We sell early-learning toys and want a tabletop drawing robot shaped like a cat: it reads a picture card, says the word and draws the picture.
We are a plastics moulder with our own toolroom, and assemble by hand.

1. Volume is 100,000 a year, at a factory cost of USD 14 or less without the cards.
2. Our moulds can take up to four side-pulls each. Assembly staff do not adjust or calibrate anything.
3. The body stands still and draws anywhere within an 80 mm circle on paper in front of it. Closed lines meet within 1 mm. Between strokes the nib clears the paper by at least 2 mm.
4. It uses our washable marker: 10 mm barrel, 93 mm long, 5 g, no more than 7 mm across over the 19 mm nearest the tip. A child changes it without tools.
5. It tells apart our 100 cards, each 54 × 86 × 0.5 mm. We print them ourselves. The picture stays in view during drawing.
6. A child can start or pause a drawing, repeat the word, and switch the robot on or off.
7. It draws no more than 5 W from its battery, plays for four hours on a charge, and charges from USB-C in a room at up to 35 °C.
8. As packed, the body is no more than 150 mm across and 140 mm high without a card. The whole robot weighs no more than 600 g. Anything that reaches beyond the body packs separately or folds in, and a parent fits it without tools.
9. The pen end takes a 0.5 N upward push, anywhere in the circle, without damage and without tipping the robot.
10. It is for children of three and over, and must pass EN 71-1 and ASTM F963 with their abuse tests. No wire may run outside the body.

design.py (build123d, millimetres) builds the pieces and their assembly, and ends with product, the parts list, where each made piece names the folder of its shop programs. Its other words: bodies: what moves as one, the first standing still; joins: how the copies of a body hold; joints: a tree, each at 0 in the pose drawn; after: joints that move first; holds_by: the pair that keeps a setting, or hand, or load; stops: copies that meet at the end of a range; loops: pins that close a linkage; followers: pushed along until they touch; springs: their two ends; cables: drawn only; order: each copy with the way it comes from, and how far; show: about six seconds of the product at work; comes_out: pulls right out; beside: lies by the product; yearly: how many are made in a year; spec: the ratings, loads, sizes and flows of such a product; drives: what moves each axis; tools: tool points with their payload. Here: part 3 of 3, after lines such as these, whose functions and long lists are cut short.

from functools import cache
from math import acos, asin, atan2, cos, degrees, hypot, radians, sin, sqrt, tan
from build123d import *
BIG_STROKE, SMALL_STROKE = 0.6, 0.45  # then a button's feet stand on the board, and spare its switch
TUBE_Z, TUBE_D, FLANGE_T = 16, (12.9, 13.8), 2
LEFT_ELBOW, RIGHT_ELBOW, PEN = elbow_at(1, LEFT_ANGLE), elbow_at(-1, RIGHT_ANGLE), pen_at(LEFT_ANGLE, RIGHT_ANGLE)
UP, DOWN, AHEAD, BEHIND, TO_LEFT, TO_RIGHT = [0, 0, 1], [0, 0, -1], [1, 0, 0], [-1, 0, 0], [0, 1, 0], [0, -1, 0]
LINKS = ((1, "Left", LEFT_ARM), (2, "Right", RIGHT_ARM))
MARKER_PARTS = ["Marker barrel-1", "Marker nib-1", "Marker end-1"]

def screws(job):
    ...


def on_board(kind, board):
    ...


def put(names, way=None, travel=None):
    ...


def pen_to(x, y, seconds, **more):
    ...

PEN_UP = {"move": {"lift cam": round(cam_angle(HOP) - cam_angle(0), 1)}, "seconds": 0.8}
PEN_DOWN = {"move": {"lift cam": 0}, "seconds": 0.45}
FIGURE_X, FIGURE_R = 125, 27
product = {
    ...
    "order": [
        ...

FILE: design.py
        {"put": ["@charge"], "path": [[16, 0, 0], [0, 0, 55]]}, put(screws("charge"), UP, 55),
        put("Cell-1", UP, 65), put(on_board("plug", "charge"), UP, 50),
        put("@mechanism", UP, 60), put(screws("chassis"), UP, 75),
        # All seven plugs go in from above, in the open; the head lies on its side in a nest beside the body until its three are in
        put("@main", UP, 20), put(screws("main"), UP, 20), put(on_board("plug", "main"), UP, 15),
        put("@head", UP, 50), put(screws("shell"), DOWN, 105), put("Base pad-1", DOWN, 10),
        # The arm set is built and packed apart, and the user folds it onto both stubs and tightens the collars; here it is built on them
        *[put(f"@{hand} link", list(Plane(arm).x_dir), 15) for _, hand, arm in LINKS],
        put("Left forearm-1", DOWN, 15), put("Right forearm-1", UP, 20), put("@holder", DOWN, 12),
        put("Elbow screw-1", DOWN, 15), put("Elbow screw-2", UP, 15), put("Elbow cap-1", DOWN, 12), put("Elbow cap-2", UP, 12), put(MARKER_PARTS, UP, 70),
        put("Card-1", UP, 30), put("Pen cap-1", UP, 20),
    ],
    "show": [
        {"move": {"card": 20}, "seconds": 0.3}, {"move": {"card": 0}, "seconds": 0.3},
        {"move": {"draw button": BIG_STROKE}, "seconds": 0.1}, {"move": {"draw button": 0}, "seconds": 0.1},
        PEN_UP, pen_to(110, -45, 1), pen_to(FIGURE_X + FIGURE_R, 0, 0.7), PEN_DOWN,
        *[pen_to(FIGURE_X + FIGURE_R * cos(radians(a)), FIGURE_R * sin(radians(a)), 0.2, steady=True) for a in range(24, 361, 24)],
        PEN_UP, pen_to(PEN.X, PEN.Y, 0.5), PEN_DOWN,
    ],
    "beside": ["Pen cap-1"],  # the robot draws with it on or off
    "spec": {
        "grams": 518, "volts": 3.7, "watts": 5, "run_hours": 4,
        "loads": [{"on": "Pen tube-1", "newtons": 0.5, "way": UP, "at": [PEN.X, PEN.Y, TUBE_Z]}],
    },
}
